We make components for household appliances on our own lines, with our own toolroom, and want to add a complete product. It is a robot floor vacuum that cleans by itself, empties into our docking station, and can also be pushed by hand on our existing stick.

1. Volume: 100,000 a year. Motors, cells, sensors and bearings must be catalogue goods.
2. Factory cost: at most 120 US dollars, without station and stick.
3. Body: at most 350 mm wide and 390 mm long, soft bristles excluded. It must pass under furniture with 130 mm of room and weigh at most 4.5 kg.
4. Floors: hard floors and carpet with 4 mm pile. It must sweep into square room corners, cross 20 mm sills, map the rooms and stop at stairs.
5. Drive: 0.3 m/s by itself, with 10 N of continuous push on carpet.
6. Stick: its adapter has two pegs 149.7 mm apart, each 19 x 18 mm, which sink 12 mm into the deck and catch outwards. Each may press down with 50 N. Pushed at 0.9 m/s, the robot must roll freely.
7. Station: two sprung contacts 66 mm apart and 62 mm above the floor, 20 V and 2 A. Its suction port is 19 x 33 mm, centred 69.5 mm to the robot's left and 67.5 mm high.
8. Power: 14.4 V system, 95 W in full cleaning for at least 40 minutes. Fan suction 0.16 bar.
9. Dust: 0.2 kg, at least 450 ml. The user must also be able to empty it by hand.
10. Homes with pets: hair must not choke the brushes, and the user clears them without tools.
11. Collisions: it must feel a touch of 5 N, and survive 150 N when it meets a wall at 0.3 m/s.
12. Safety and service: no finger may reach the fan while the dust container is out. The battery must be replaceable with a screwdriver alone.

# The design

## What the brief loads

- Carpet: 10 N of push is 5 N a wheel. On a 75 mm wheel that is 5 × 0.0375 = 0.19 N m.
- Stick: 100 N presses on the deck 30 mm ahead of the axle. With its share of the robot's own weight, each wheel then carries about 53 N.
- Battery: 95 W for 40 minutes is 63 Wh.
- Rear wall: contacts and suction port are fixed there, so little else can go through it.

## Corners, pushing and the dust container

| Choice | Taken | Rejected | Why it loses |
|---|---|---|---|
| Plan | Square front, round rear, 313 × 345 mm | Round, 350 mm | With the side brush 30 mm inside its rim, it needs 102 mm arms to reach a corner |
| Wheel drive | Brushless motor in the hub, no gears | 5,000 rpm motor with 65:1 gearing | At 0.9 m/s the stick would spin the motor at 15,000 rpm |
| Dust bin | Lifts out of the deck | Drawer at the rear | The drawer's front would have to carry contacts and port |
| Roller motor | Above the roller | In line behind the gears | It would end 164 mm from the middle; the body's half width is 156.5 mm |

The side brush stands in the right front corner. With the body against both walls, the room's corner lies 54 mm from its axis, and the bristles reach 78 mm. A second brush would need another motor and gearbox, so the cost aim keeps it to one.

The battery lies under the bin and the fan behind it. The deck is about 92 mm high. The laser scanner must look over it, so a turret rises to 114 mm.

## Wheels that roll freely and stay down

The rotor is the wheel hub. The stator sits on a fixed steel axle, and a 688 and a 6803 bearing carry the hub. Three M2.5 screws hold the axle's foot in the arm. Under the stick's load, 53 N × 23 mm = 1.2 N m puts about 90 N on the far screw, 13 mm from the foot's edge, even if it holds alone. That is 27 MPa on the 3.39 mm² of an M2.5, and even class 4.6 yields at 240.

The arm's pivot lies 49 mm ahead of the axle and only 20.5 mm high. Traction pulls the arm off its upper stop and jacks the body up. About 9.6 N of body weight rests on each arm (an estimate), which gives 470 N mm against the spring's 315. The arm therefore stays put up to 155 / 20.5 = 7.5 N a wheel. With the pivot at axle height the limit would be 155 / 37.5 = 4.1 N, below the 5 N needed.

The wheel drops 28 mm. A 20 mm sill lifts the body by 20 mm at most, so the wheels still reach the floor.

## A roller that floats and sheds hair

The roller module swings on two trunnions 87 mm behind the roller. It rises 3°, which is 4.6 mm, and sinks 2.1 mm. A thin bellows joins it to the bin's inlet. A comb reaches 1.3 mm in between the bristle tufts. The guard opens with two sprung latches, so the roller comes out without tools.

| Axis | Needed | Available |
|---|---|---|
| Wheel | 0.19 N m | 0.25 N m continuous, 0.65 peak; 255 rpm = 1.0 m/s |
| Roller | about 4 N on the floor × 0.5 × 21 mm = 0.04 N m | 0.008 N m × 9.05 = 0.07, taken as 0.06 after losses; 1,050 rpm |
| Side brush | about 0.04 N m, estimate | 0.002 N m × 49.3 = 0.10, taken as 0.06 after losses; 137 rpm |
| Scanner | bearing and belt drag, about 0.002 N m, estimate | 0.0006 N m × 5.4 = 0.003; 6 turns a second |

Roller, side brush and scanner use brushed can motors. They are cheap, which serves the cost aim.

## Touch and blows

Two leaf springs hold the bumper forward, and two microswitches feel it move. At its full 4 mm each leaf gives about 0.7 N. With two switches at 0.25 N the total is about 2 N, plus friction. Beyond that, two screw columns of the bumper land on ribs of the chassis, 75 N on each in the 150 N case.

Under each adapter peg a sprung flap sinks 12 mm and lands on a chassis rib. The contact is two patches of 1.25 × 1.1 mm, so 50 N makes 18 MPa; ABS yields at about 40.

## Materials and processes at 100,000 a year

| Pieces | Material | Process and what it asks |
|---|---|---|
| Chassis, shells, bumper, roller housing, bin, ducts | ABS | Injection moulding; walls mostly 2 to 2.4 mm, draft, few slides |
| Wheel arms | PA6-GF30 | Injection moulding; ribbed plate |
| Hubs, hub covers, roller gear case | PA6-GF30 | Injection moulding; bearing seats cut afterwards |
| Side brush gearbox, roller case lid | PA6 | Injection moulding |
| Gears, caster, small wheels | Acetal | Injection moulding; gates off the teeth |
| Tyres and brush hub; roller sleeve and bellows | TPU; TPE | Injection moulding |
| Sensor windows | PC | Injection moulding |
| Wheel axle | Steel 11SMnPb30 | Turning, milling of the groove, drilling and tapping |
| Caster stem | Steel C10C | Cold heading, zinc plating |
| Bumper springs; contacts | Spring steel 301; brass C260 | Progressive stamping; contacts nickel plated |
| Roller tube | Aluminium 6063-T6 | Sawn tube, cross-drilled |
| Wheel, latch and flap springs | Stainless steel 304 | Coiled from wire |
| Gaskets, felts, flaps | Foam, felt, EPDM | Die cutting |
| Boards | FR4 | Reflow soldering; through-hole sockets soldered afterwards |

## Bought parts and leads

The pack is eight 18650 cells, 14.4 V × 5.2 Ah = 75 Wh. Four cells would give half of that, 24 minutes. The fan is a 70 W blower with its own driver. Motors, range finder, obstacle module, bearings, pins and filter are catalogue goods too.

The main board lies at the front left, with nearly all its sockets along its edges. Each wheel's lead runs along the arm and through a groove in the axle, under the inner bearing. The scanner head is fed through a pair of coils, so no wire crosses its turning joint.

## Assembly and service

Wheel modules, roller module, side brush gearbox, scanner and bin are built aside. The chassis takes the caster from below. Most sensors, gearbox, wheels, duct and fan come from above, then board and scanner. The top goes on with six screws from below, and the bumper follows. Roller module and battery enter from beneath and plug in there. To change the battery, pull off the side brush by hand, undo the bottom cover's ten screws and pull one plug.

## Check against the brief

- **Volume and catalogue goods:** met; moulded, stamped and die-cut pieces make up nearly all of the rest.
- **Cost:** not costed; a priced parts list must be set against the 120 dollars before release. One side brush, brushed motors and ABS housings serve it.
- **Size:** met, 313 × 345 × 114 mm.
- **Mass:** met by estimate, 4.0 kg; to be weighed.
- **Carpet pile:** met, the roller rises 4.6 mm.
- **Corners:** met at the right front corner only; the robot must turn that side to a corner.
- **Sills:** to be tested. The front edge clears 20 mm, but the caster's dome must slide up the sill and the tyres must grip. A smooth tyre would need a friction of 1.9 on the edge, so the lugs must hook it; if they slip, they must be made deeper.
- **Mapping and stairs:** scanner, obstacle module and five cliff sensors are fitted; to be tested. The turret's posts hide about 28° of the view.
- **Drive:** met, 13 N of push by motor torque; grip on carpet to be tested.
- **Stick:** free rolling met, as the gearless hubs generate only about 6 V at 0.9 m/s, below the battery's 14.4 V; 50 N a peg met at the flaps, to be tested at the wheel mounts.
- **Station:** met, contacts and port lie at the given places. The charger takes 20 V and 2 A, the full rating of its lead's socket.
- **Run time:** met on nominal capacity, 47 minutes; aged cells to be tested.
- **Suction:** missed at the fan, 15.8 kPa against 16. This stays open: a stronger fan must be chosen, or the buyer asked to take 15.8. At the floor to be tested.
- **Dust:** met, about 520 ml (156 × 62 × 41 plus 120 × 39 × 27 mm). Emptying by hand is met: the bin lifts out and its rear door swings open.
- **Hair:** to be tested; clearing without tools is met.
- **Touch:** about 2 N plus friction in front; to be tested, above all at corners. The leaves are almost slack at rest, so friction may keep the bumper from returning fully; they must be bent further forward to preload it.
- **150 N blow:** to be tested.
- **Fingers:** met, bars across the fan's inlet leave gaps of 4.1 mm, and the standard test finger is 12 mm thick. Nothing senses a missing bin, so the fan can run without its filter; a switch that stops it isn't in the model yet and must be added.
- **Battery change:** met.

design.py (build123d, millimetres) builds the pieces and their assembly, and ends with product, the parts list, where each made piece names the folder of its shop programs. Its other words: bodies: what moves as one, the first standing still; joins: how the copies of a body hold; joints: a tree, each at 0 in the pose drawn; after: joints that move first; stops: copies that meet at the end of a range; couples: gears, screws, belts and cables; followers: pushed along until they touch; rolls: how it runs on the floor; springs: their two ends; cables: drawn only; order: each copy with the way it comes from, and how far; show: about six seconds of the product at work; along: threaded on before the wire is fixed; bends: pressed aside as the other moves; limbs: a latch, tab or flap that bends as part of its piece; yearly: how many are made in a year; spec: the ratings, loads, sizes and flows of such a product; drives: what moves each axis; tools: tool points with their payload. Part 1 of 4:

FILE: design.py
"""D-shaped robot vacuum with direct-drive wheels. The origin lies on the floor under the drive axle; the front is -y, the robot's left is +x."""
import math
from functools import cache

from build123d import *


# Mouldings and their screws
DRAFT = 0.6
WALL = 2
WEB = 1.5  # the least that stays between two openings
COVE, ROOT = 1, 0.5  # radii inside a hollow's corners, and at the roots of walls, ribs and bosses
SHUT_OFF = 3.5  # degrees by which an opening leans where the mould's halves meet in it
SIDES = (1, -1)  # left, right
PILOT, CLEAR, BOSS = 2.3, 3.2, 6.2  # thread-forming screw 2.9
SMALL_PILOT, SMALL_CLEAR, SMALL_BOSS = 1.7, 2.4, 4.6  # thread-forming screw 2.2
SWITCH_PILOT, SWITCH_PIN, SWITCH_HOLES = 1.3, 1.9, 3.25  # a microswitch sits on one pin and one thread-forming screw 1.7
SHAFT_FLAT = 0.3  # on the motors' shafts
SEAT_688, SEAT_6803 = 15.97, 25.97  # bored for these bearings

# Heights
BELLY, SKIRT, DECK, TOP = 11, 23, 92, 114
FLOOR, FLOOR_TOP = 27.5, 29.5  # the chassis plate
LEDGE, LEDGE_TOP = 84.5, 86.5  # the shell's step under the bumper lip and the deck panels

# Top shell
SHELL_R, SHELL_WALL = 155.4, 2.4
STERN_FLAT, STERN_TIGHT = 29.6, 16.5  # centres of the rear's arcs, from the origin
SHOULDER_Y, SHOULDER_SLOPE = -66, math.tan(math.radians(30))
DECK_HALF, DECK_FRONT, DECK_CORNER = 124.2, -161.6, 31
CROWN, CROWN_EDGE = 93.5, 90.3
PANEL_HALF, PANEL_FRONT, PANEL_REAR = 64.6, -161, -58
LID_HALF, LID_REAR, LID_CORNER = 84.8, 91, 27
SEAM = 0.3
FLANK_WINDOW = (-41, -8, 42.5, 54)  # y, y, z, z
INSERT_HALF, INSERT_TOP = 57, 76
PORT = (60, 79, 51, 84)  # emptying port: x, x, z, z
DOCK_WINDOW = (-52, 52, 54, 70)  # the dark band across the stern: x, x, z, z
VENT_XS, VENT_ZS, VENT_L, VENT_H = (-23, 0, 23), (32.5, 38, 43.5, 49), 20.5, 3  # exhaust slots
SHELL_POSTS, POST_TOP = [(s * x, y) for x, y in ((68, -167), (98, -71), (92, 104)) for s in SIDES], 72

# Grey strips, coupling flaps and deck panel
STRIP_X, STRIP_W, STRIP_L, STRIP_YS = 74.85, 19.9, 51.2, (-135.4, -83.8)
STRIP_BOSS, STRIP_RIM, KEY_OFFSET, KEY_TRAVEL, KEY_PRELOAD, LENS_Y = 20, 89.1, 3.5, 1.5, 0.15, -81.3
KEY_YS = (STRIP_YS[0], STRIP_YS[1] - KEY_OFFSET)  # the dock key's switch makes room for the light
KEY_BOARD_Z, KEY_BOARD_YS, BOARD_T = 77, (-146, -75), 1.6
FILLER_Y, FLAP_Y, FLAP_L = -48.9, -30.2, 18.6
FLAP_TRAVEL, FLAP_SEAT, FLAP_GUIDE, CATCH_W, CATCH_Z = 12, 70, 65, 11, 79  # the socket under each flap, and its window for the adapter's catch
NOTCH_Y = -20.5  # where the bin's lid widens behind the flaps
PANEL_BOSSES = [(s * 58.5, y) for y in (-155, -64) for s in SIDES]

# Bumper
BUMPER_HALF, BUMPER_FRONT, BUMPER_CORNER = 156.5, -190, 54.3
BUMPER_RIM, BUMPER_TOP, BUMPER_END, BUMPER_TRAVEL, BUMPER_SWAY = 90, 92.6, -73.5, 4, 2
LIP_HALF, LIP_FRONT, LIP_CORNER = 131, -167, 37
FRONT_WINDOW, SIDE_WINDOW = (-32, 32, 45, 74), (-143.5, -109, 39.7, 57)
BUMPER_SCREWS = [(s * x, y) for x, y in ((37.5, -183.7), (102, -183.7), (149.7, -143), (150.3, -96)) for s in SIDES]
BUMPER_RIBS = [(s * x, y) for x, y in ((44.5, -186.8), (109, -186.3), (151.4, -150), (153.3, -136), (153.3, -103), (153.3, -89)) for s in SIDES]  # 7 from the screws
KEEPER_FOOT, KEEPER_SEAT, KEEPER_TOP = 23.8, 25.7, 27.2
PEG, GUIDE_PEG, GUIDE_FLARE = (136.5, -112), (57.5, -171.5), 40  # the retaining strip's pegs; the front pair's slots open rearward
BUMP_SWITCH = (96.5, -171.5)
LEAF_T, LEAF_W, LEAF_ROOT, LEAF_L, LEAF_ANGLE, LEAF_AT = 0.2, 12, 12, 30, 19.6, (90, -176.4, 64)  # its tip slides clear of the bumper's inner rib

# Underside
COVER_R, COVER_HALF, COVER_FRONT, COVER_EDGE, COVER_TOP = 152.6, 148, -183, 23.1, 23.6  # its edge lies above the bumper's skirt
ROLLER_OPENING, SKIDS, SKID_YS = (-128.3, 113.5, -124, -54), (118.5, -130.5), (-122, -44)
BELLY_SCREWS, BELLY_SEAT = [(s * x, y) for x, y in ((87, -151.5), (63, -35), (62, 86)) for s in SIDES], 17
RIM_SCREWS = [(s * x, y) for x, y in ((147.6, -60.3), (123, 79)) for s in SIDES]
HATCH_SCREWS, HATCH_HALF, HATCH_FRONT = [(s * 50, 133) for s in SIDES], 90, 96
CLIFFS = [(36.7, -171, 0), (-36.7, -171, 0), (138.4, -59.7, 60), (-138.4, -59.7, -60), (-134, 62, 72)]  # x, y, angle
CLIFF_L, CLIFF_W, CLIFF_Z = 28, 7.4, 21.3
CARPET, CARPET_D, CARPET_Z = (-35.5, -150.5), 13, 14
CASTER_Y, CASTER_TRAIL, CASTER_R, CASTER_W, STEM_D, STEM_TOP = -150.5, 11, 12, 20, 5, 48
STEM_SEAT, STEM_SEAT_TIP = 4.9, 23  # drilled into the fork
AUX_X, AUX_Y, AUX_Z, AUX_D = 103, 82, 13.5, 11
CASTER_CLIP, AUX_CLIPS = (3, 0, CASTER_TRAIL, CASTER_R, 13.3, 15.2), [(2, s * AUX_X, AUX_Y, AUX_Z, 8.2, 10.2) for s in SIDES]  # pin, its middle, the barbs' span

# Chassis
CHASSIS_R, NOSE_HALF, NOSE_FRONT, NOSE_CORNER = 152.2, 144.5, -177, 43
ROLLER_WELL, ROOF, ROOF_TOP = (-128.5, 115.5, -125, -62), 53, 55
BIN_WELL_TOP, BAY, BAY_ROOF = 74, (-74.7, 74.7, -24.5, 45.5), 35.5
PLUG_AT, PLUG_WS, PLUG_H, PLUG_L = (37, -41), (11.9, 10.2), 5.3, 11  # MR30 for the battery on the left, XT30 for the roller's motor on the right
LEAD_SLOT, BIN_GUIDES, GUIDE_TOP = (71.5, -50), ((61.7, -50), (79.7, 25)), 66
BOARD_Z, BOARD_HOLES = 59, [(-22, -144), (76, -144), (-22, -110), (110, -110), (52, -86)]
BOARD_OUTLINE = [(-28, -150), (86, -150), (86, -168), (120, -168), (134, -154), (134, -80), (91.5, -80), (91.5, -73), (55, -73), (55, -80), (44, -80), (44, -104), (-28, -104)]
OBSTACLE_SCREWS, OBSTACLE_Z = [(s * 20, -159) for s in SIDES], 44
EDGE_SCREW, EDGE_Z = (-136.3, -100.5), 39
SPEAKER = (112, -148)

# Sockets of the main board: x, y, pins
SOCKETS = {"edge": (-12, -146, 4), "bumper right": (-3, -146, 2), "side brush": (4, -146, 2), "cliff front right": (12, -146, 3), "carpet": (21, -146, 3), "obstacle": (33, -146, 6),
           "cliff front left": (45, -146, 3), "lidar": (57, -145, 5), "bumper left": (67.5, -146, 2), "speaker": (126, -149, 2), "keys": (110, -124.5, 5), "lidar motor": (-22, -127, 2),
           "roller": (-12, -108.5, 2), "drop right": (-4, -108.5, 2), "cliff right": (4, -108.5, 3), "cliff rear": (13, -108.5, 3), "wheel right": (29.5, -108.5, 8), "flank": (46, -108.5, 3),
           "battery": (63, -87, 3), "fan": (82.5, -87, 4), "dock": (98, -85, 5), "wheel left": (117, -85, 8), "drop left": (129, -102.5, 2), "cliff left": (128, -95, 3),
           "stick": (128, -110, 3)}
# JST series: VH, 10 A, entered from the rear; XH, 3 A; ZH and GH, 1 A; the others are PH, 2 A. Sockets of one series and pin count have the same pin-out
SERIES = {"battery": "VH", "fan": "VH", "wheel left": "XH", "wheel right": "XH", "lidar motor": "XH", "lidar": "GH", "speaker": "GH",
          **dict.fromkeys(("bumper left", "bumper right", "drop left", "drop right", "carpet", "keys"), "ZH")}
KEY_SOCKET, DOCK_SOCKET, CONTACT_PADS = (STRIP_X, -110), (22.5, 52.5), [(s * 25, 67) for s in SIDES]

# Drive wheels
TRACK, WHEEL_R, WHEEL_W, TREAD, TREAD_BLOCKS = 243, 37.5, 39, 2.5, 16
WHEEL_OPENING = (92.5, 142.5, -41.5, 42.5)
PIVOT_Y, PIVOT_Z, PIN_D, PIN_L, CHEEK, WHEEL_DROP = -49, 20.5, 5, 35, 3, 31  # the low pivot keeps traction from jacking the body up
ARM_IN, ARM_OUT, ARM_FACE, ARM_WEB, ARM_DISC, ARM_GUSSET = 93.2, 98.3, 100.5, 3, 20.5, 50
PIVOT_END = WHEEL_OPENING[0] + PIN_L - 2 * CHEEK - 0.2
PIN_FLOAT = 0.4  # at each end of the pivot pin
LEVER_W, SPRING_Z, SPRING_X, SPRING_POST, STEP = 7, 81, 95.2, 38, 58
DROP_SWITCH, HOUSING_SCREWS, HOUSING_TAB = (92, -12.3), [(85.5, -52), (130, -49), (100, 50), (122, 50)], 3  # the screws stand all round the wheel's load
HUB_R, HUB_FLANGE, HUB_IN, HUB_OUT, HUB_SCREW_R, HUB_SCREWS = 30.3, 32.3, -15.5, 19, 30.5, 4  # from the wheel's middle
RING_D, STATOR_D, STATOR_Z, ENCODER_RING = 56, 48, (-8, 10), (43, 33, 1.5)
HUB_BORE, SPIGOT_D, SPIGOT_H = RING_D + 0.06, RING_D + 0.03, 2  # cut with the bearing seats, so that ring and cover run true
AXLE_D, AXLE_MID, AXLE_COLLAR, AXLE_FOOT, AXLE_IN = 7.97, 10.4, 19, 16.97, -23  # both bearings slide on and are bonded
BEARING_Z, COLLAR_Z = 11.5, -13.5  # shoulders for the 688 and the 6803
AXLE_SCREW_R, AXLE_THREAD, AXLE_TAP, AXLE_DRILL, AXLE_DRILLED = 5.75, 2.5, 6.5, 2.05, 8.5
GROOVE_W, GROOVE_END = 5, -9  # the leads' way under the 6803

# Roller module
ROLLER_Y, ROLLER_Z, ROLLER_R, BLADE_R, ROLLER_HALF, ROLLER_TWIST, ROLLER_ROWS = -97, 21, 21, 19.4, 96, 80, 3
BLADE_ANGLE, ROW_ANGLE, TUFTS, TUFT_PITCH = 20, 80, 17, 5.4  # tufts in half a row
CORE_D, CORE_WALL, SLEEVE_D, CROSS_PIN_D, CROSS_PIN_AT = 22, 1, 27, 2.5, 6
FRAME = (-106, 112, -121.8, -57)
GUARD_Z, FRAME_Z, TUNNEL_REAR, TUNNEL_TOP = 3, 12, -70, 45.5
MOUTH, MOUTH_Y, CHIMNEY_Y = (-32, 32, 52.5, 67.5), -80, -99  # the way to the bin
BOOT_WALL, BOOT_FOLDS, BOOT_DEPTH, BOOT_CUFF = 0.65, 3, 4, 2
DUCT_FRAME, FRAME_YS, FRAME_SCREWS = (-41.5, 41.5, 25, 74), (-61.2, -59.2), [(s * 30, -52.5) for s in SIDES]
FLOAT_Y, FLOAT_Z, FLOAT_X, FLOAT_UP, FLOAT_DOWN = -10, 19, 79, 3, 1.4  # the roller rises 4.6 and sinks 2.1
LATCH_Y, LATCH_TRAVEL, LATCH_SPRING = -67, 4.2, (4, 28)
LATCH_LOBE = (54.5, 73.5, LATCH_Y - 4, LATCH_Y + 7.8)  # round the finger's scoop; it ends inside the guard's rear wall
LATCH_FRONT = LATCH_Y - 6.8  # its flange's edge takes the gate, and stays 0.8 from the comb
HOOK_WINDOW = (88.8, 93, LATCH_Y - 3.3, LATCH_Y + 3.3)  # over the hook for a latch
TAB_X, HOOK_GAP, LUG_HALF = 99, 3.5, 5  # the guard's front hooks, the housing's lower stop
ROLLER_MODULE, ROLLER_TEETH, ROLLER_CENTRES = 0.8, (12, 40, 14, 38), 20.8
MIDDLE_Z, MOTOR_Z = ROLLER_Z + ROLLER_CENTRES, ROLLER_Z + 2 * ROLLER_CENTRES
CASE_X, CASE_LID_X, CASE_SCREWS = FRAME[0], -124, [(ROLLER_Y + s * 17, 42) for s in SIDES]
CASE_LID_SCREWS = [(-118.2, 30), (-60.8, 6.8), (ROLLER_Y, 72.4)]  # y, z
FELT_PADS, FELT_STRIPS = [(s * x, LATCH_Y) for x in (27, 95) for s in SIDES], [(-102.5, -88), (106, -95)]

# Side brush
BRUSH, BRUSH_R, BRUSH_ANGLE, BRUSH_ARMS = (-123.5, -147), 78, 57.3, 3
BRUSH_MODULE, BRUSH_TEETH, BRUSH_CENTRES, BRUSH_STEP = 0.5, (12, 44), 14, 4
BRUSH_GEAR_Z, BRUSH_LID_Z, BRUSH_SCREWS = 31.7, 44.2, [(13.5, -17.7), (61, 0)]  # from the brush's axis
SHIFT = 0.3  # of all pinions; their wheels take it back

# Lidar
LIDAR_Y, TURRET_D, TURRET_FOOT, TURRET_WINDOW = -108.5, 79.4, 86.5, (96, 105.2)
TURRET_TABS = [(x, y) for x in (-32, 32) for y in (-32, 32)]  # from the lidar's axis
LIDAR_POSTS, LIDAR_Z = [(s * x, y) for x, y in ((52, -47.5), (47, 36.5)) for s in SIDES], 77
LIDAR_MOTOR, BELT_Z, BELT_D, PULLEY_D, ROTOR_PULLEY_D = (-44, -13), 84, 1.5, 10, 54
LIDAR_BEARING_Z, ROTOR_Z, HOOD_D, HOOD_TOP, LIDAR_LOOK = 82, 91, 66, 109, -40
ENCODER_R, ENCODER_TEETH, INDEX_TOOTH = 26.2, 15, 0.5  # one tooth has half the width: the scan's zero
COIL_D, COIL_BORE, COIL_H, COIL_BOARD_T = 46, 32, 3.6, 1
HOOD_SCREWS = [(s * 30.5, 0) for s in SIDES]

# Dust bin and air
BIN_HALF, SNOUT_HALF, BIN_FRONT, BIN_STEP, BIN_REAR, BIN_FLOOR, LID_Z = 80, 62, -57, -17.5, 48.5, 47, 90
GRIP_YS, GRIP_HALF, BUTTON_X, BRIDGE_HALF, TRAY_TOP = (-39.8, -21.2), 56, 28.2, 20.3, 77.3
LID_GATE = (37, sum(GRIP_YS) / 2)  # under the left finger pocket
BOLT_YS, BOLT_TIP, BOLT_TOP, BOLT_RAMP = (-47, -42.5), 67.4, 84.3, (4, 6.3)
DOOR, DOOR_YS, HINGE = (-79, 51.5, 49.4, 86.6), (50.4, 67.5), (51.5, 64)
HINGE_PIN, DOOR_SWING = 4, 103
SEAL_Y, DUCT_Y, PLENUM, PLENUM_REAR = 68.7, 70.9, (-72, 38, 51, 84), 86.3
DUCT_SCREWS, DUCT_FOOT = [(s * 66, 63) for s in SIDES], 38
FAN_Z, FAN_Y, FAN_D, FAN_MOTOR_D, CRADLE_Y, CLAMP_X = 62, 88.4, 52, 34, 122, 25.5
FAN_INLET, GRILLE_BAR, GRILLE_PITCH, GRILLE_BARS = 21, 1.5, 5.6, 3  # the bars keep fingers from the impeller while the bin is out
EXHAUST_X, EXHAUST_Y, FOAM_Y, FOAM_W = -55, 87, 111, 35  # walls behind the fan's outlet, and the open-cell pad across their chamber
PANE_T, CONTACT_X, CONTACT_Z, CONTACT_Y = 1.2, 33, 62, 149.8
CONTACT_W, CONTACT_H, CONTACT_T, CONTACT_LEG, CONTACT_LEG_W, CONTACT_BARB = 10, 11, 0.5, 9, 4, (1.2, 2.6, 0.6)  # the barb's shoulder, its end and its height
DOCK_BOARD_Y, DOCK_HOLES, INSERT_SCREWS, INSERT_Y = 142, [(s * 23.5, 61) for s in SIDES], [(s * 40, 42) for s in SIDES], 139


# ---------------------------------------------------------------- sketches and drafted features

def rect(x0, x1, y0, y1, r=0):
    with BuildSketch() as sketch:
        with Locations(((x0 + x1) / 2, (y0 + y1) / 2)):
            RectangleRounded(abs(x1 - x0), abs(y1 - y0), r) if r else Rectangle(abs(x1 - x0), abs(y1 - y0))
    return sketch.sketch


def centred(w, h, r=0, at=(0, 0)):
    return rect(at[0] - w / 2, at[0] + w / 2, at[1] - h / 2, at[1] + h / 2, r)


def grown(bounds, by):
    return bounds[0] - by, bounds[1] + by, bounds[2] - by, bounds[3] + by


def discs(d, *centres, bore=0):
    with BuildSketch() as sketch:
        with Locations(*centres or [(0, 0)]):
            Circle(d / 2)
            if bore:
                Circle(bore / 2, mode=Mode.SUBTRACT)
    return sketch.sketch


def poly(*points):
    """A polygon; a third number rounds that corner."""
    with BuildSketch() as sketch:
        with BuildLine():
            Polyline(*[p[:2] for p in points], close=True)
        make_face()
        for x, y, r in (p for p in points if len(p) == 3):
            fillet(sketch.vertices().sort_by_distance((x, y, 0))[0], r)
    return sketch.sketch


def slot(a, b, width):
    with BuildSketch() as sketch:
        SlotCenterPoint(((a[0] + b[0]) / 2, (a[1] + b[1]) / 2), b, width)
    return sketch.sketch


def union(*shapes):
    with BuildSketch() as sketch:
        add(shapes)
    return sketch.sketch


def both(shape):
    with BuildSketch() as sketch:
        add(shape)
        mirror(about=Plane.YZ)
    return sketch.sketch


def around(shape, count, start=0):
    return union(*[Rot(Z=start + k * 360 / count) * shape for k in range(count)])


def inset(shape, by):
    with BuildSketch() as sketch:
        add(shape)
        offset(amount=-by)
    return sketch.sketch


def coved(shape):
    """A plan with its inside corners rounded."""
    return inset(inset(shape, -0.6), 0.6)


def stern_line(half):
    """The rear, a little fuller than a half circle: flat arcs at the sides and the end, tighter ones between."""
    flat, tight, far = half + STERN_FLAT, half + STERN_FLAT - math.dist((-STERN_FLAT, 0), (STERN_TIGHT, STERN_TIGHT)), STERN_FLAT + STERN_TIGHT
    a, b = polar(flat, math.degrees(math.atan2(STERN_TIGHT, far)))
    a -= STERN_FLAT
    points = [(half, 0), (a, b), (b, a), (-b, a), (-a, b), (-half, 0)]
    for start, end, r in zip(points, points[1:], (flat, tight, flat, tight, flat)):
        RadiusArc(start, end, -r)


def dee(half, front, corner):
    """The robot's plan: round behind the axle, a rounded box before it."""
    with BuildSketch() as sketch:
        with BuildLine():
            FilletPolyline((-half, 0), (-half, front), (half, front), (half, 0), radius=corner)
            stern_line(half)
        make_face()
    return sketch.sketch


def stern(half):
    return dee(half, -20, 5) & rect(-200, 200, 0, 200)


def shoulder(x, y_at_rim):
    """y on the slanted gap between shell and bumper."""
    return y_at_rim - (SHELL_R - x) * SHOULDER_SLOPE


def plane_at(along, at):
    """Sketch planes: (x, y) across Z, (y, z) across X, (x, z) across Y."""
    return {"Z": Plane.XY.offset(at), "X": Plane.YZ.offset(at), "Y": Plane.XZ.offset(-at)}[along]


def prism(shape, start, end, draft=DRAFT, along="Z"):
    """The sketch at its full size at start, drawn along an axis to end and narrowing by the draft."""
    way = Vector(*[float(along == axis) for axis in "XYZ"]) * math.copysign(1, end - start)
    with BuildPart() as body:
        extrude(plane_at(along, start) * shape, abs(end - start), dir=way)
    solids = body.solids()
    if draft:
        neutral = Plane(plane_at(along, start).origin, z_dir=way)
        solids = [s.draft([f for f in s.faces() if abs(f.normal_at().dot(way)) < 0.5], neutral, draft) for s in solids]
    return Part(Compound(solids).wrapped)


def pad(shape, start, end, draft=DRAFT, along="Z"):
    add(prism(shape, start, end, draft, along))


def pocket(shape, start, end, draft=DRAFT, along="Z"):
    add(prism(shape, start, end, draft, along), mode=Mode.SUBTRACT)


def rounded(body, radius, level):
    """A body with its edges at one height rounded."""
    return body.fillet(radius, body.edges().filter_by_position(Axis.Z, level - 0.01, level + 0.01))


def inside_corners(part):
    """The sharp edges at which two faces enclose a hollow."""
    sides = {}
    for face in part.faces():
        for edge in face.edges():
            sides.setdefault(edge, []).append(face.normal_at(edge @ 0.5))
    return ShapeList(edge for edge, normals in sides.items() if normals[0].cross(normals[-1]).dot(edge % 0.5) < -0.3)


def roots(part, *levels):
    """The inside corners that lie level at these heights."""
    return inside_corners(part).filter_by(lambda edge: any(all(abs((edge @ t).Z - z) < 0.01 for t in (0, 0.5, 1)) for z in levels))


def uprights(part, height):
    """The inside corners that rise further than this."""
    return inside_corners(part).filter_by(lambda edge: abs((edge @ 1 - edge @ 0).Z) > height)


def rooted(shape, start, end, draft=DRAFT):
    """Walls or ribs, rounded into the face that they stand on."""
    ground = prism(centred(500, 500), start, 2 * start - end, 0)
    body = ground + prism(shape, start, end, draft)
    return body.fillet(ROOT, roots(body, start)) - ground


def hollow(shape, start, end, radius=COVE, draft=DRAFT):
    """A pocket whose floor is rounded into its walls."""
    add(rounded(prism(shape, start, end, draft), radius, end), mode=Mode.SUBTRACT)


def hole(shape, start, end, along="Z"):
    """Pin holes, seats and openings in thin walls: no draft."""
    pocket(shape, start, end, 0, along)


def block(shape, start, end, along="Z"):
    pad(shape, start, end, 0, along)


def pilots(d, centres, mouth, end, along="Z"):
    """Deep holes for thread-forming screws."""
    pocket(discs(d, *centres), mouth, end, 0.55, along)


def seat(d, start, end, inside=False):
    """A seat: straight for its first 3, then drafted as a lead-in."""
    middle = start + math.copysign(3, end - start)
    (hole if inside else block)(discs(d), start, middle)
    (pocket if inside else pad)(discs(d), middle, end, -1 if inside else 1)


def flatted(d):
    """A motor's shaft with its flat, or the bore for it."""
    return discs(d) & rect(-d, d / 2 - SHAFT_FLAT, -d, d)


def clip_windows(d, x, y, z, inner, outer, by=0):
    """Over the barbs of a pin's slot, where the mould's core comes down to form them."""
    return [prism(rect(x + s * inner, x + s * (outer + by), y - d / 2 - 0.05 - by, y + d / 2 + 0.05 + by), z - 0.4 * d - by / 2, z + 5 * d, 0) for s in SIDES]


def pin_clip(d, x, y, z, inner, outer):
    """A slot, open below, for a pin along x; the pin clicks past a pair of barbs at each end."""
    r, ledge = d / 2, z - 0.4 * d
    hole(centred(2 * outer, d + 0.1, 0, (x, y)), 0, z + r)
    add(clip_windows(d, x, y, z, inner, outer), mode=Mode.SUBTRACT)
    barbs = union(*[poly((y + s * (r + 0.2), ledge), (y + s * (r - 0.25), ledge), (y + s * (r - 0.25), ledge - 0.3), (y + s * (r + 0.2), ledge - 0.7 * d)) for s in SIDES])
    for s in SIDES:
        block(barbs, x + s * inner, x + s * outer, "X")


def turned(*profile, at=(0, 0), arc=360):
    """A profile of (radius, z) revolved about an upright axis."""
    with BuildPart() as body:
        revolve(Plane.XZ * poly(*profile), Axis.Z, arc)
    return Pos(*at) * body.part


def lofted(*levels):
    """A ruled body through (sketch, z) levels."""
    with BuildPart() as body:
        loft([Pos(Z=z) * shape for shape, z in levels], ruled=True)
    return body.part


def mirrored(part):
    with BuildPart() as other:
        add(part.mirror(Plane.YZ))
    return other.part


def polar(r, degrees):
    return r * math.cos(math.radians(degrees)), r * math.sin(math.radians(degrees))


@cache
def gear(module, teeth, shift):
    """Involute teeth of 20 degrees with 0.15 module of backlash in a pair; a tooth points along +x."""
    pitch, pressure = module * teeth / 2, math.radians(20)
    base, tip, root = pitch * math.cos(pressure), pitch + module * (1 + shift), pitch - module * (1.25 - shift)
    involute = lambda a: math.tan(a) - a
    half = lambda r: math.degrees((math.pi / 2 + 2 * shift * math.tan(pressure) - 0.075) / teeth + involute(pressure) - involute(math.acos(min(base / r, 1))))
    low = max(base, root)
    with BuildLine() as tooth:
        for s in SIDES:
            ThreePointArc(*[polar(r, s * half(r)) for r in (low, (low + tip) / 2, tip)])
            if root < low:
                Line(polar(root, s * half(low)), polar(low, s * half(low)))
        Line(polar(tip, -half(tip)), polar(tip, half(tip)))
        Line(polar(root, half(low)), polar(root, 360 / teeth - half(low)))
    with BuildSketch() as sketch:
        add(Face(Wire([edge.rotate(Axis.Z, k * 360 / teeth) for k in range(teeth) for edge in tooth.edges()])))
    return sketch.sketch

# ---------------------------------------------------------------- top shell and deck

def crown(drop=0):
    """All that lies under the deck, which falls gently towards the rim: a dome behind the axle, a vault before it."""
    top, edge = CROWN - drop, CROWN_EDGE - drop
    with BuildSketch(Plane.XZ) as section:
        with BuildLine():
            ThreePointArc((-162, edge), (0, top), (162, edge))
            Polyline((162, edge), (162, 0), (-162, 0), (-162, edge))
        make_face()
    with BuildPart() as body:
        revolve(section.sketch & Plane.XZ * rect(0, 200, -1, 200), Axis.Z, 180)
        extrude(section.sketch, 200, dir=(0, -1, 0))
    return body.part


@cache
def shell_plan():
    side = [(SHELL_R, SHOULDER_Y, 6), (DECK_HALF, shoulder(DECK_HALF, SHOULDER_Y), 8), (DECK_HALF, DECK_FRONT, DECK_CORNER)]
    front = poly((SHELL_R, 0), *side, *[(-x, y, r) for x, y, r in side[::-1]], (-SHELL_R, 0))
    return union(front, stern(SHELL_R))


def lid_plan(gap=0, front=PANEL_REAR):
    half, rear, corner = LID_HALF + gap, LID_REAR + gap, LID_CORNER + gap
    return poly((-half, front), (half, front), (half, rear, corner), (-half, rear, corner))


def notched_lid_plan(gap=0):
    return lid_plan(gap, PANEL_REAR - gap) - both(rect(PANEL_HALF + gap, 100, -100, NOTCH_Y - gap))


def shell_front_room():
    """Under the ledge the shell has no wall: the bumper covers the chassis there."""
    return prism(rect(-146, 146, -220, SHOULDER_Y + 4), SKIRT - 1, LEDGE)


def flank_relief():
    """A flank's scoop above the wheel, and the two shallow panels below it."""
    scoop = poly((155.3, 83), (153.8, 63), (155.5, 58.5), (160, 58.5), (160, 83))
    with BuildPart() as relief:
        extrude(Plane.XZ * scoop, 72)
        revolve(Plane.XZ * scoop, Axis((-58, 0, 0), (0, 0, 1)), 21)
        add(prism(rect(-41, 4, 41.5, 54.5, 2.5), 150, 160, 0, "X") & prism(poly((154.2, -42), (155.4, 2), (160, 2), (160, -42)), 30, 58, 0))
        add(prism(poly((6, 41.5), (65, 38.5, 2), (54, 51.5, 3), (6, 53.5)), 130, 160, 0, "X") - prism(discs(2 * (SHELL_R + STERN_FLAT), (-STERN_FLAT, -3.5)), 30, 58, 0))
    return relief.part


def flank_window_room():
    return prism(rect(*FLANK_WINDOW, 2.5), -150, -180, 0, "X")


def emptying_opening():
    return prism(rect(*PORT, 3), 112, 180, 0, "Y")


def strip_bosses(side):
    return [(side * STRIP_X, y + s * STRIP_BOSS) for y in STRIP_YS for s in SIDES]


def make_top_shell():
    fillers = [(s * STRIP_X, FILLER_Y) for s in SIDES]
    with BuildPart() as shell:
        add(prism(shell_plan(), SKIRT, 95, 0.5) & crown())
        add(shell_front_room(), mode=Mode.SUBTRACT)
        pad(dee(NOSE_HALF - 0.5, NOSE_FRONT + 0.6, NOSE_CORNER) & rect(-200, 200, -200, SHOULDER_Y - 4), LEDGE, LEDGE_TOP, 0)
        add(prism(inset(shell_plan(), SHELL_WALL), SKIRT, 95, 0.5) & crown(SHELL_WALL), mode=Mode.SUBTRACT)
        # collar round the bin's opening, ribs over the wheels
        collar = both(rect(LID_HALF + 0.6, LID_HALF + 2.2, NOTCH_Y + 2.5, 62))
        ribs = both(union(*[rect(LID_HALF + 2, 160, y - 0.7, y + 0.7) for y in range(-15, 61, 15)]))
        add(prism(collar, 92, BIN_WELL_TOP + 0.5) + prism(ribs, 92, 85.5) & crown(1) & prism(stern(SHELL_R - 1) + rect(1 - SHELL_R, SHELL_R - 1, -30, 0), SKIRT, 95, 0.5))
        # sunk platform for the deck panel, strips and flaps; the bin's opening with its chamfer
        pad(rect(-LID_HALF - 2.6, LID_HALF + 2.6, DECK_FRONT + 1, NOTCH_Y - SEAM), 91.2, LEDGE)
        hole(lid_plan(SEAM, -175), LEDGE_TOP, 95)
        add(lofted((lid_plan(SEAM - 0.2, -175), 90.9), (lid_plan(SEAM + 3.2, -175), 93.6)), mode=Mode.SUBTRACT)
        hole(union(notched_lid_plan(SEAM), lid_plan(SEAM, FLAP_Y - FLAP_L / 2 - SEAM), rect(-53, 53, -153, -50, 3)), 80, 88)  # the adapter's catches hook under its rim
        # pads under the fixed strips, bosses for key board and chassis
        block(union(*[rect(-STRIP_X - 10.4, -STRIP_X + 10, y - 1, y + 1) for y in (-146, -127, -92, -73)]), LEDGE_TOP, STRIP_RIM)
        key_bosses = [(STRIP_X, y) for y in KEY_BOARD_YS]
        pad(discs(SMALL_BOSS + 0.2, *key_bosses), LEDGE, KEY_BOARD_Z + BOARD_T)
        pad(discs(BOSS + 0.3, *SHELL_POSTS[:2]), LEDGE, POST_TOP)
        pad(discs(BOSS + 0.4, *SHELL_POSTS[2:]), 90.3, POST_TOP)
        hole(discs(PILOT, *SHELL_POSTS), POST_TOP, POST_TOP + 11.5)
        hole(discs(SMALL_PILOT, *key_bosses), KEY_BOARD_Z, LEDGE + 0.5)
        guides = strip_bosses(1) + strip_bosses(-1) + PANEL_BOSSES + fillers + [(STRIP_X, y) for y in KEY_YS] + [(-STRIP_X, y) for y in STRIP_YS]
        hole(union(discs(SMALL_BOSS + 0.2, *guides), discs(2.2, (STRIP_X, LENS_Y))), LEDGE - 1, 89)
        # flanks and rear wall
        add([flank_relief(), flank_relief().mirror(Plane.YZ), flank_window_room()], mode=Mode.SUBTRACT)
        add(emptying_opening(), mode=Mode.SUBTRACT)
        pocket(rect(-INSERT_HALF - 0.2, INSERT_HALF + 0.2, 135, 170), SKIRT, INSERT_TOP + 0.2)
    return shell.part


def underside_bosses(centres, top):
    """Bosses that pass through the shell's platform and take a flanged screw from below."""
    pad(discs(SMALL_BOSS, *centres), top, LEDGE, 0.5)
    hole(discs(SMALL_PILOT, *centres), LEDGE, LEDGE + 6.4)


def make_deck_panel():
    plan = rect(-PANEL_HALF, PANEL_HALF, PANEL_FRONT, PANEL_REAR - SEAM)
    with BuildPart() as panel:
        pad(plan, LEDGE_TOP, DECK)
        pocket(rect(-PANEL_HALF + 1.6, PANEL_HALF - 1.6, PANEL_FRONT + 1.6, PANEL_REAR - 1.9), LEDGE_TOP, DECK - WALL)
        r = TURRET_D / 2 + 0.6
        add(turned((0, 88), (r, 88), (r, DECK - 1.1), (r + 1.6, DECK - 1.1), (r + 3.4, DECK), (0, DECK), at=(0, LIDAR_Y)), mode=Mode.SUBTRACT)
        underside_bosses(PANEL_BOSSES, DECK - WALL)
    return panel.part


def make_strip(lens=False):
    """A grey strip; on the left it is a key. Its stem presses a switch and two ribs beside the stem stop it, so that it works when it tips too."""
    top, stem = DECK + 0.2, (0, KEY_OFFSET * lens)
    with BuildPart() as strip:
        pad(centred(STRIP_W, STRIP_L, 0.6), STRIP_RIM, top)
        chamfer(strip.edges().group_by(Axis.Z)[-1], 0.25)
        pocket(centred(STRIP_W - 2.6, STRIP_L - 2.6), STRIP_RIM, top - 1.7)
        underside_bosses([(0, s * STRIP_BOSS) for s in SIDES], top - 1.7)
        block(both(centred(1.1, 5, 0, (6, stem[1]))), top - 1.7, LEDGE_TOP + KEY_TRAVEL)
        pad(discs(2.8, stem), top - 1.7, KEY_BOARD_Z + BOARD_T + 5 - KEY_PRELOAD)
        if lens:
            hole(discs(4.5, (0, STRIP_YS[1] - LENS_Y)), STRIP_RIM, top)
    return strip.part


def make_dock_key():
    return make_strip(lens=True)


def make_status_lens():
    with BuildPart() as lens:
        add(turned((0, -2.7), (3.2, -2.7), (3.2, -1.7), (2.2, -1.7), (2.2, 0, 0.5), (0, 0)))
    return lens.part


def make_flap_filler():
    with BuildPart() as filler:
        pad(centred(STRIP_W, 18, 0.5), LEDGE_TOP, DECK)
        hollow(centred(STRIP_W - 3, 15, 1), LEDGE_TOP, DECK - 1.7, 0.8)
        underside_bosses([(0, 0)], DECK - 1.7)
        fillet(roots(filler.part, DECK - 1.7), ROOT)
    return filler.part


def make_coupling_flap():
    """A peg of the stick's adapter presses it down into its socket; skirt and stem keep it level"""
    mark = union(rect(3.6, 7.4, 6.4, 7.4), rect(6.4, 7.4, 3.6, 7.4))
    with BuildPart() as flap:
        block(centred(STRIP_W - 0.2, FLAP_L, 0.5), DECK - WALL, DECK)
        pad(centred(STRIP_W - 0.2, FLAP_L, 0.5) - centred(STRIP_W - 3, FLAP_L - 2.8, 0.9), DECK - WALL, FLAP_SEAT + FLAP_TRAVEL, 0.55)
        fillet(roots(flap.part, DECK - WALL), 0.7)
        hole(around(mark, 4), DECK - 0.3, DECK)
        pad(discs(SMALL_BOSS + 0.2), DECK - WALL, FLAP_GUIDE, 0.5)
        fillet(roots(flap.part, DECK - WALL), ROOT)
        hole(discs(SMALL_PILOT), FLAP_GUIDE, FLAP_GUIDE + 7)
    return flap.part


def turret_windows():
    """The three openings between the cap's posts, each with the way that its slide leaves."""
    side = rect(-10.2, 50, *TURRET_WINDOW, 2.4)
    return [(prism(rect(-36.7, 36.7, *TURRET_WINDOW, 2.4), -8, -60, 0, "Y") - prism(rect(-60, 60, -15.8, 0), 90, 110, 0), "-Y"),
            (prism(side, 2.2, 60, 0, "X"), "+X"), (prism(side, -2.2, -60, 0, "X"), "-X")]


def make_turret_cap():
    r = TURRET_D / 2
    with BuildPart() as cap:
        add(turned((r - 2.8, TURRET_FOOT), (r + 0.4, TURRET_FOOT), (r, TOP - 1.2), (r - 1.2, TOP), (r - 2.6, TOP), (r - 2.9, TOP - 0.2),
                   (r - 11, TOP - 0.2), (r - 11.3, TOP), (0, TOP), (0, TOP - WALL), (r - 3.1, TOP - WALL, 1)))
        add([room for room, _ in turret_windows()], mode=Mode.SUBTRACT)
        tabs = union(*[slot((x * 0.8, y * 0.8), (x, y), 6.4) for x, y in TURRET_TABS])
        block(tabs - discs(TURRET_D - 3), TURRET_FOOT, TURRET_FOOT + 1.4)
        hole(discs(SMALL_CLEAR, *TURRET_TABS), TURRET_FOOT, TURRET_FOOT + 1.4)
    return cap.part


def make_flank_window():
    """Infrared-clear pane in the right flank; x runs inward from the shell's inner face."""
    with BuildPart() as pane:
        block(rect(*grown(FLANK_WINDOW, -0.1), 2.4), 0, -1.3, "X")
        block(rect(*grown(FLANK_WINDOW, 2.5), 3), 0, 1.2, "X")
    return pane.part


# ---------------------------------------------------------------- bumper

def bumper_plan(within=0):
    return dee(BUMPER_HALF - within, BUMPER_FRONT + within, BUMPER_CORNER - within)


def behind_gap(y_at_rim):
    side = [(170, 200), (170, shoulder(170, y_at_rim)), (110, shoulder(110, y_at_rim))]
    return poly(*side, *[(-x, y) for x, y in side[::-1]])


def bumper_openings():
    """The front panel with its window and the window on the right, each with the way that its slide leaves."""
    panel = prism(rect(-86, 86, 42, 76.2, 4), BUMPER_FRONT + 1.6, -220, 0, "Y")
    return [(panel + prism(rect(*FRONT_WINDOW, 4.5), -184, -200, 0, "Y"), "-Y"), (prism(rect(*SIDE_WINDOW, 4), -145, -190, 0, "X"), "-X")]


def bumper_ribs(width, reach):
    """Square to the wall, each from its root there."""
    return union(*[centred(width, 2 * reach, 0, (x, y)) if y < -180 else centred(2 * reach, width, 0, (x, y)) for x, y in BUMPER_RIBS])


def make_bumper():
    lip = BUMPER_RIM - 0.8
    columns = [slot((x, y), (x, y - 3), 5.6) if y < -180 else slot((x, y), (x + math.copysign(2.6, x), y), 5.6) for x, y in BUMPER_SCREWS]
    with BuildPart() as bumper:
        pad(bumper_plan(), BUMPER_RIM, BUMPER_TOP, 2)
        chamfer(bumper.edges().group_by(Axis.Z)[-1], 0.5)
        pad(bumper_plan(0.8), BUMPER_RIM, SKIRT, 0.5)
        pocket(bumper_plan(3.2), SKIRT, lip, 0.5)
        hole(bumper_plan(3), BUMPER_TOP - 0.9, BUMPER_TOP)
        hole(union(*[bumper_plan(3.8 + 1.2 * k) - bumper_plan(4.4 + 1.2 * k) for k in range(16)]), BUMPER_TOP - 1.05, BUMPER_TOP)  # fine grooves round the lip
        # screw columns, whose outer front pair presses the switches, and the ribs that key the retaining strip
        for shape, foot in ((union(*columns), KEEPER_TOP), (bumper_ribs(2.3, 2.3), KEEPER_FOOT)):
            add(prism(shape, lip, foot, 0.5) & prism(bumper_plan(2.4), SKIRT, lip, 0))
        hole(discs(SMALL_PILOT, *BUMPER_SCREWS), KEEPER_TOP, KEEPER_TOP + 7)
        hole(dee(LIP_HALF, LIP_FRONT, LIP_CORNER), lip - 1, BUMPER_TOP)
        hole(behind_gap(BUMPER_END), BUMPER_RIM, BUMPER_TOP)
        pocket(behind_gap(BUMPER_END), BUMPER_RIM, SKIRT, -0.5)
        add([room for room, _ in bumper_openings()], mode=Mode.SUBTRACT)
    return bumper.part


def make_bumper_keeper():
    """Screwed under the bumper: it slides between chassis and bottom cover, its front pegs guide it, and its rear pegs stop it."""
    with BuildPart() as keeper:
        band = (bumper_plan(3.45) - bumper_plan(10)) & rect(-200, 200, -200, -83)
        tongues = both(union(rect(PEG[0] - 4, 149, PEG[1] - 5, PEG[1] + 5, 2), rect(GUIDE_PEG[0] - 4, GUIDE_PEG[0] + 5, -182, GUIDE_PEG[1] + 3, 2)))
        pad(union(band, tongues) - bumper_ribs(2, 2.2), KEEPER_TOP, KEEPER_FOOT)
        pad(both(discs(4, PEG, GUIDE_PEG)), KEEPER_TOP, FLOOR_TOP + 1)
        notches = [slot((x, y), (x, y - 4), 4.7) if y < -180 else slot((x, y), (x + math.copysign(4, x), y), 4.7) for x, y in BUMPER_SCREWS]
        pocket(union(*notches), KEEPER_FOOT, KEEPER_SEAT, 2)
        pocket(discs(SMALL_CLEAR + 0.2, *BUMPER_SCREWS), KEEPER_FOOT, KEEPER_TOP, 1)
    return keeper.part


def bent_strip(root, legs, thickness, radius):
    """Side view of a strip: the inner line through the points, with its bends rounded, thickened to the right."""
    with BuildSketch() as sketch:
        with BuildLine():
            FilletPolyline(root, *legs, radius=radius)
            offset(amount=thickness, side=Side.RIGHT)
        make_face()
    return sketch.sketch


def make_bumper_spring():
    """Leaf spring; its root lies on z = 0"""
    dx, dz = polar(LEAF_L, LEAF_ANGLE)
    with BuildPart() as leaf:
        block(bent_strip((0, LEAF_T), [(LEAF_ROOT, LEAF_T), (LEAF_ROOT + dx, LEAF_T + dz)], LEAF_T, 2), -LEAF_W / 2, LEAF_W / 2, "Y")
        hole(discs(SMALL_CLEAR, (5, 0)), -1, 1)
    return leaf.part


def make_obstacle_window():
    """Dark bezel and pane before the obstacle sensor."""
    with BuildPart() as window:
        pad(rect(*grown(FRONT_WINDOW, 0.6), 4), -175, -181.5, 1, "Y")
        pocket(rect(*grown(FRONT_WINDOW, -3), 3), -181.5, -176.6, 6, "Y")
    return window.part


# ---------------------------------------------------------------- underside

def belly(lift=0):
    """All that lies above the underside: a flat, a chamfer all round, and the side brush's dish."""
    body = lofted((dee(127, -151, 22), BELLY), (dee(COVER_R, COVER_FRONT, 50), COVER_EDGE)) + prism(dee(COVER_R, COVER_FRONT, 50), COVER_EDGE, 40, 0)
    return Pos(Z=lift) * (body - turned((0, 5), (43, 5), (43, BELLY - 0.3), (14, 19), (0, 19), at=BRUSH))


def cover_plan():
    wide = dee(COVER_R - 0.3, COVER_FRONT, 50) & behind_gap(SHOULDER_Y + 3.2)
    return union(wide, dee(COVER_HALF, COVER_FRONT + 0.3, 47) & rect(-200, 200, -200, -68.5), rect(-140, 140, -80, 0))


@cache
def cover_skin():
    """Its front rim is thinned to pass under the bumper's retaining strip."""
    return (belly() - belly(WALL) - prism(rect(-200, 200, -200, -76), COVER_TOP, 50, 0)) & prism(cover_plan(), 0, FLOOR, 0)


def opening_bevels(by=0):
    """Before and behind the roller."""
    x0, x1, y0, y1 = ROLLER_OPENING
    side = poly((y0 - 3, BELLY - 1), (y0 - 3, BELLY), (y0, BELLY + 1.3 + by), (y1, BELLY + 1.3 + by), (y1 + 5, BELLY), (y1 + 5, BELLY - 1))
    return prism(side, x0, x1, 0, "X")

def screw_wells(centres, seat, top):
    """Counterbored tubes that reach up to the chassis."""
    add(prism(discs(9.2, *centres), BELLY, top) & belly(0.5))
    pocket(discs(6.4, *centres), BELLY, seat)
    hole(discs(CLEAR, *centres), seat, top)


def cliff_plans(gap=0):
    return union(*[Pos(x, y) * Rot(Z=a) * centred(CLIFF_L + 2 * gap, CLIFF_W + 2 * gap, 1.6 + gap) for x, y, a in CLIFFS])


def make_bottom_cover():
    aux = (AUX_X, AUX_Y)
    with BuildPart() as cover:
        add(cover_skin())
        # a ramp round the caster, a skid before each wheel
        ramp = lofted((both(poly((0, -156), (33, -156), (37.8, -150), (0, -150))), BELLY + 0.05), (both(poly((0, -179), (27, -179), (50.2, -150), (0, -150))), COVER_EDGE - 1.4))
        skids = [lofted(*[(slot((x, SKID_YS[0] + k), (x, SKID_YS[1] - k), w), z) for k, w, z in ((4, 1.2, BELLY - 0.8), (0, 4, BELLY + 2.8), (0, 4.2, BELLY + 9))]) for x in SKIDS]
        add([piece - belly(1) for piece in (ramp, *skids)])
        add(opening_bevels(), mode=Mode.SUBTRACT)
        screw_wells(BELLY_SCREWS, BELLY_SEAT, BELLY_SEAT + WALL)
        screw_wells(RIM_SCREWS, FLOOR - WALL, FLOOR)
        # pockets for the auxiliary wheels, with a cheek and a slot for each end of the pin
        add(prism(both(centred(28.5, 16.5, 3, aux)), BELLY, 21.8) & belly(0.5))
        pocket(both(centred(25, 13, 2.5, aux)), BELLY, 20)
        pad(both(centred(22, 7.4, 1, aux) - centred(11, 9, 0, aux)), 20, AUX_Z - 2.4)
        for clip in AUX_CLIPS:
            pin_clip(*clip)
        # ribs under the battery and the rear, posts under the roller's trunnions
        pad(union(*[rect(x - 0.6, x + 0.6, BAY[2] + 4, BAY[3] - 4) for x in (-60, -20, 20, 60)]), BELLY + WALL, BAY_ROOF - 20)
        pad(union(*[rect(-80, 80, y - 0.6, y + 0.6) for y in (52, 64, 76)], *[rect(x - 0.6, x + 0.6, 52, 92) for x in (-75, -45, -15, 15, 45, 75)]), BELLY + WALL, BELLY + 8)
        block(both(centred(3, 5.6, 0, (FLOAT_X + 4, FLOAT_Y))), BELLY + WALL, FLOAT_Z - 3.1)
        hole(centred(113, 42, 3, (0, 1.5)), BELLY, BELLY + 0.3)
        wheels = both(rect(*WHEEL_OPENING) - rect(0, 100.5, 37, 50))
        roller, caster = rect(*ROLLER_OPENING) - cliff_plans(0.4 + WEB), discs(53, (0, CASTER_Y)) - rect(*grown(ROLLER_OPENING, WEB))
        hole(union(wheels, roller, caster, discs(CARPET_D + 0.6, CARPET),
                   discs(14, BRUSH), cliff_plans(0.4), rect(-HATCH_HALF - 0.2, HATCH_HALF + 0.2, HATCH_FRONT - 0.2, 170)), 5, COVER_EDGE + WALL + 0.1)
        hole(cliff_plans(0.7), COVER_EDGE + WALL, FLOOR)
    return cover.part


def make_rear_hatch():
    catch = (64, 105)
    with BuildPart() as hatch:
        add(cover_skin() & prism(rect(-HATCH_HALF, HATCH_HALF, HATCH_FRONT, 170), 0, 30, 0))
        screw_wells(HATCH_SCREWS, FLOOR - WALL, FLOOR)
        pad(both(centred(18.4, 14.4, 1.5, catch)), BELLY + 1, BELLY + 6)  # behind the two recessed catches
        for s in SIDES:
            hole(poly((99.5, 10), (99.5, BELLY + 1), (106.5, BELLY + 4.2), (110.5, BELLY + 1.6), (110.5, 10)), s * (catch[0] - 7.5), s * (catch[0] + 7.5), "X")
    return hatch.part


def make_cliff_housing():
    with BuildPart() as housing:
        block(centred(CLIFF_L, CLIFF_W, 1.6), FLOOR_TOP + 4.2, FLOOR_TOP + 0.3)
        pad(centred(CLIFF_L, CLIFF_W, 1.6), FLOOR_TOP + 0.3, CLIFF_Z, 0.8)
        block(rect(-4, 4, 0, CLIFF_W / 2 + 1.4), FLOOR_TOP + 3, FLOOR_TOP + 4.2)
        half = CLIFF_W / 2  # two barbs click in under the chassis plate
        block(poly((-half - 0.5, FLOOR - 0.1), (half + 0.5, FLOOR - 0.1), (half + 0.5, FLOOR - 0.5), (half - 0.2, FLOOR - 2.4), (0.2 - half, FLOOR - 2.4), (-half - 0.5, FLOOR - 0.5)), -3, 3, "X")
        pocket(centred(CLIFF_L - 2.4, CLIFF_W - 2.4, 0.6), FLOOR_TOP + 4.2, CLIFF_Z + 1.2)
    return housing.part


def make_aux_wheel():
    with BuildPart() as wheel:
        r = AUX_D / 2
        add(turned((1.1, -5), (2.4, -5), (2.5, -1), (r - 1.6, -1), (r - 1.5, -5), (r - 0.3, -5), (r, 0), (r - 0.3, 5), (r - 1.5, 5), (r - 1.6, 1), (2.5, 1), (2.4, 5), (1.1, 5)))
    return wheel.part


def stem_seat():
    r = STEM_SEAT / 2
    return turned((0, STEM_SEAT_TIP), (r, STEM_SEAT_TIP + 0.6 * r), (r, BAY_ROOF), (0, BAY_ROOF))


def make_caster_fork():
    """A dome round the wheel; the stem stands on the origin."""
    top, wide, wheel = FLOOR - 0.8, CASTER_W / 2 + 1.2, (0, CASTER_TRAIL)
    with BuildPart() as fork:
        add(lofted((discs(49), top), (discs(48.4), 19), (discs(33, (0, 7)), 8.5)))
        room = lofted((discs(45.4), top), (discs(44.8), 19.6), (discs(30.6, (0, 6.4)), 10.3))
        add(rounded(rounded(room, 2, 19.6), 2, 10.3), mode=Mode.SUBTRACT)
        outer = lofted((discs(47.6), top), (discs(47), 19.2), (discs(32, (0, 6.8)), 9))
        add(prism(rect(-wide - 1.8, wide + 1.8, -3.8, 32, 5), 8.5, top) + prism(centred(36, 6.4, 1, wheel), 8.5, CASTER_R + 3.2) & outer)
        pad(discs(10), 9.5, BAY_ROOF - 0.1)
        hollow(rect(-wide, wide, -2, 32, 4), 8, top - 1.6)
        pin_clip(*CASTER_CLIP)
        add(stem_seat(), mode=Mode.SUBTRACT)
    return fork.part


def make_caster_wheel():
    r, w = CASTER_R, CASTER_W / 2
    with BuildPart() as wheel:
        add(turned((1.58, 0), (1.69, -w - 0.7), (3.4, -w - 0.7), (3.6, -1.2, 1.2), (r - 3.1, -1.2, 1.2), (r - 2.9, -w), (r - 1.2, -w), (r, 0, 40), (r - 1.2, w), (r - 2.9, w),
                   (r - 3.1, 1.2, 1.2), (3.6, 1.2, 1.2), (3.4, w + 0.7), (1.69, w + 0.7)))
    return wheel.part


def make_caster_stem():
    """Headed pin, dropped through the chassis; its knurled end is pressed into the fork"""
    r = STEM_D / 2
    with BuildPart() as stem:
        add(turned((0, 0), (r - 0.4, 0), (r, 0.6), (r, 22), (4.2, 22), (4.2, 23.6, 0.5), (0, 23.6)))
    return stem.part


def rear_wall(thickness):
    """The shell's rear wall, as far as the insert continues it."""
    return prism(stern(SHELL_R), SKIRT, INSERT_TOP, 0.5) - prism(stern(SHELL_R - thickness), SKIRT, INSERT_TOP, 0.5)


def contact_plans(gap):
    return both(centred(CONTACT_W + 2 * gap, CONTACT_H + 2 * gap, 0, (CONTACT_X, CONTACT_Z)))


def rear_insert_body():
    """Carries the dark window and the dock board, and lets the air out."""
    vents = [centred(VENT_L, VENT_H, 1.2, (x, z)) for x in VENT_XS for z in VENT_ZS]
    within = prism(stern(SHELL_R - PANE_T - 0.4), SKIRT, INSERT_TOP, 0.5)
    with BuildPart() as insert:
        add(rear_wall(SHELL_WALL) & prism(rect(-INSERT_HALF, INSERT_HALF, 130, 170), SKIRT, INSERT_TOP))
        add(prism(discs(BOSS + 0.3, *INSERT_SCREWS), 152, INSERT_Y, along="Y") & within)
        add(prism(discs(SMALL_BOSS + 0.2, *DOCK_HOLES), 153, DOCK_BOARD_Y + BOARD_T, along="Y") & within)
        add(prism(contact_plans(1.6), 153, CONTACT_Y - 3, along="Y") & within)
        add(rear_wall(PANE_T) & prism(rect(*DOCK_WINDOW, 3), 140, 160, 0, "Y"), mode=Mode.SUBTRACT)
        hole(contact_plans(0.3), CONTACT_Y, 160, "Y")
        hole(union(rect(-15, 15, DOCK_WINDOW[2] + 2, DOCK_WINDOW[3] - 2, 2), *vents), 140, 160, "Y")
        pilots(PILOT, INSERT_SCREWS, INSERT_Y, INSERT_Y + 8.2, "Y")
        pilots(SMALL_PILOT, DOCK_HOLES, DOCK_BOARD_Y + BOARD_T, DOCK_BOARD_Y + 7.6, "Y")
    return insert.part


def make_rear_insert(filled=False):
    """Moulded round the charging contacts; the origin lies between them."""
    with BuildPart() as insert:
        add(Pos(0, -CONTACT_Y, -CONTACT_Z) * rear_insert_body())
        if not filled:
            add(charging_contacts(), mode=Mode.SUBTRACT)
    return insert.part


def make_dock_window():
    with BuildPart() as window:
        add(rear_wall(PANE_T - 0.05) & prism(rect(*grown(DOCK_WINDOW, -0.2), 2.8), 140, 160, 0, "Y"))
        hole(contact_plans(0.5), 140, 160, "Y")
    return window.part


def make_charging_contact():
    """A plate on z = 0 with two legs, whose barbs anchor it in the wall"""
    h, leg, (shoulder_at, end, barb) = CONTACT_H / 2 - CONTACT_T, CONTACT_LEG_W / 2, CONTACT_BARB
    with BuildPart() as contact:
        block(bent_strip((h, -CONTACT_LEG), [(h, 0), (-h, 0), (-h, -CONTACT_LEG)], CONTACT_T, 0.5), -leg, leg, "X")
        for s in SIDES:
            block(poly((-leg - barb, -shoulder_at), (leg + barb, -shoulder_at), (leg, -end), (-leg, -end)), s * h, s * (h + CONTACT_T), "Y")
        block(centred(CONTACT_W, CONTACT_H - 4, 1), 0, CONTACT_T)
        hole(discs(1.6, (0, 3 - CONTACT_LEG)), -CONTACT_H, CONTACT_H, "Y")
    return contact.part


def charging_contacts():
    return [Pos(X=s * CONTACT_X) * Rot(X=-90) * make_charging_contact() for s in SIDES]


# ---------------------------------------------------------------- chassis

def nose_plan(within=0):
    return dee(NOSE_HALF - within, NOSE_FRONT + within, NOSE_CORNER - within)


def chassis_plan(within=0):
    rear = dee(CHASSIS_R - within, -100, 5) & behind_gap(SHOULDER_Y + 4.2 + within)
    return union(rear, nose_plan(within) & rect(-200, 200, -200, 0))


def posts(centres, top, foot=FLOOR):
    """Hollow towers, each with a screw boss on top."""
    pad(discs(10.4, *centres), foot + WALL, top - 8)
    pad(discs(BOSS, *centres), top - 8, top)
    pocket(discs(6.8, *centres), foot, top - 10)
    pilots(PILOT, centres, top, top - 10.5)


def bosses(centres, root, top, mouth, end):
    pad(discs(BOSS, *centres), root, top)
    pilots(PILOT, centres, mouth, end)


def nose_openings():
    """What the front slide forms: windows for the switches, seats and screw holes for the bumper springs."""
    x, y, z = LEAF_AT
    return (prism(both(rect(BUMP_SWITCH[0] - 7, BUMP_SWITCH[0] + 8, FLOOR_TOP, FLOOR_TOP + 9.4)), -174, -200, 0, "Y")
            + prism(both(rect(x - LEAF_ROOT - 8, x + 0.2, z - LEAF_W / 2 - 0.2, z + LEAF_W / 2 + 0.2)), y, -200, 0, "Y")
            + prism(both(discs(SMALL_PILOT, (x - 5, z))), y + 7, -200, 0, "Y"))


def shifted(points, by):
    return [(x + by[0], y + by[1]) for x, y in points]


def paired(points):
    return [(s * x, y) for s in SIDES for x, y in points]


def switch_holes(middle):
    """The inner hole takes the screw, the outer one the pin."""
    return shifted([(-SWITCH_HOLES, 0), (SWITCH_HOLES, 0)], middle)


def roller_well_plan(by):
    """Its rear right corner steps in for the cliff sensor."""
    x0, x1, y0, y1 = grown(ROLLER_WELL, by)
    return poly((x0, y0, 2 + by), (x1, y0, 2 + by), (x1, y1, 2 + by), (x0 + 2, y1, 2 + by), (x0 + 2, -80), (x0, -84))


def duct_frame_plan(front):
    return rect(DUCT_FRAME[0] - 0.3, DUCT_FRAME[1] + 0.3, front, FRAME_YS[1] + 0.3)


def duct_frame_way():
    """The duct frame rises through this tapered slot as far as the roof; above that it slides behind two posts."""
    return prism(duct_frame_plan(-65), ROOF, FLOOR, -SHUT_OFF)


def socket_plan(by, r=0):
    """Round a coupling flap."""
    return both(centred(STRIP_W + 2 * by, FLAP_L + 0.2 + 2 * by, r, (STRIP_X, FLAP_Y)))


def pivot_stops():
    """Ribs on the wheel housing's two front screw bosses; they keep the pivot pin in its cheeks."""
    (ax, ay), (bx, _), start = *HOUSING_SCREWS[:2], WHEEL_OPENING[0] - CHEEK
    return union(rect(ax, start - PIN_FLOAT, ay, PIVOT_Y + 0.8), rect(start + PIN_L + PIN_FLOAT, bx, PIVOT_Y - 0.8, PIVOT_Y + 0.8))
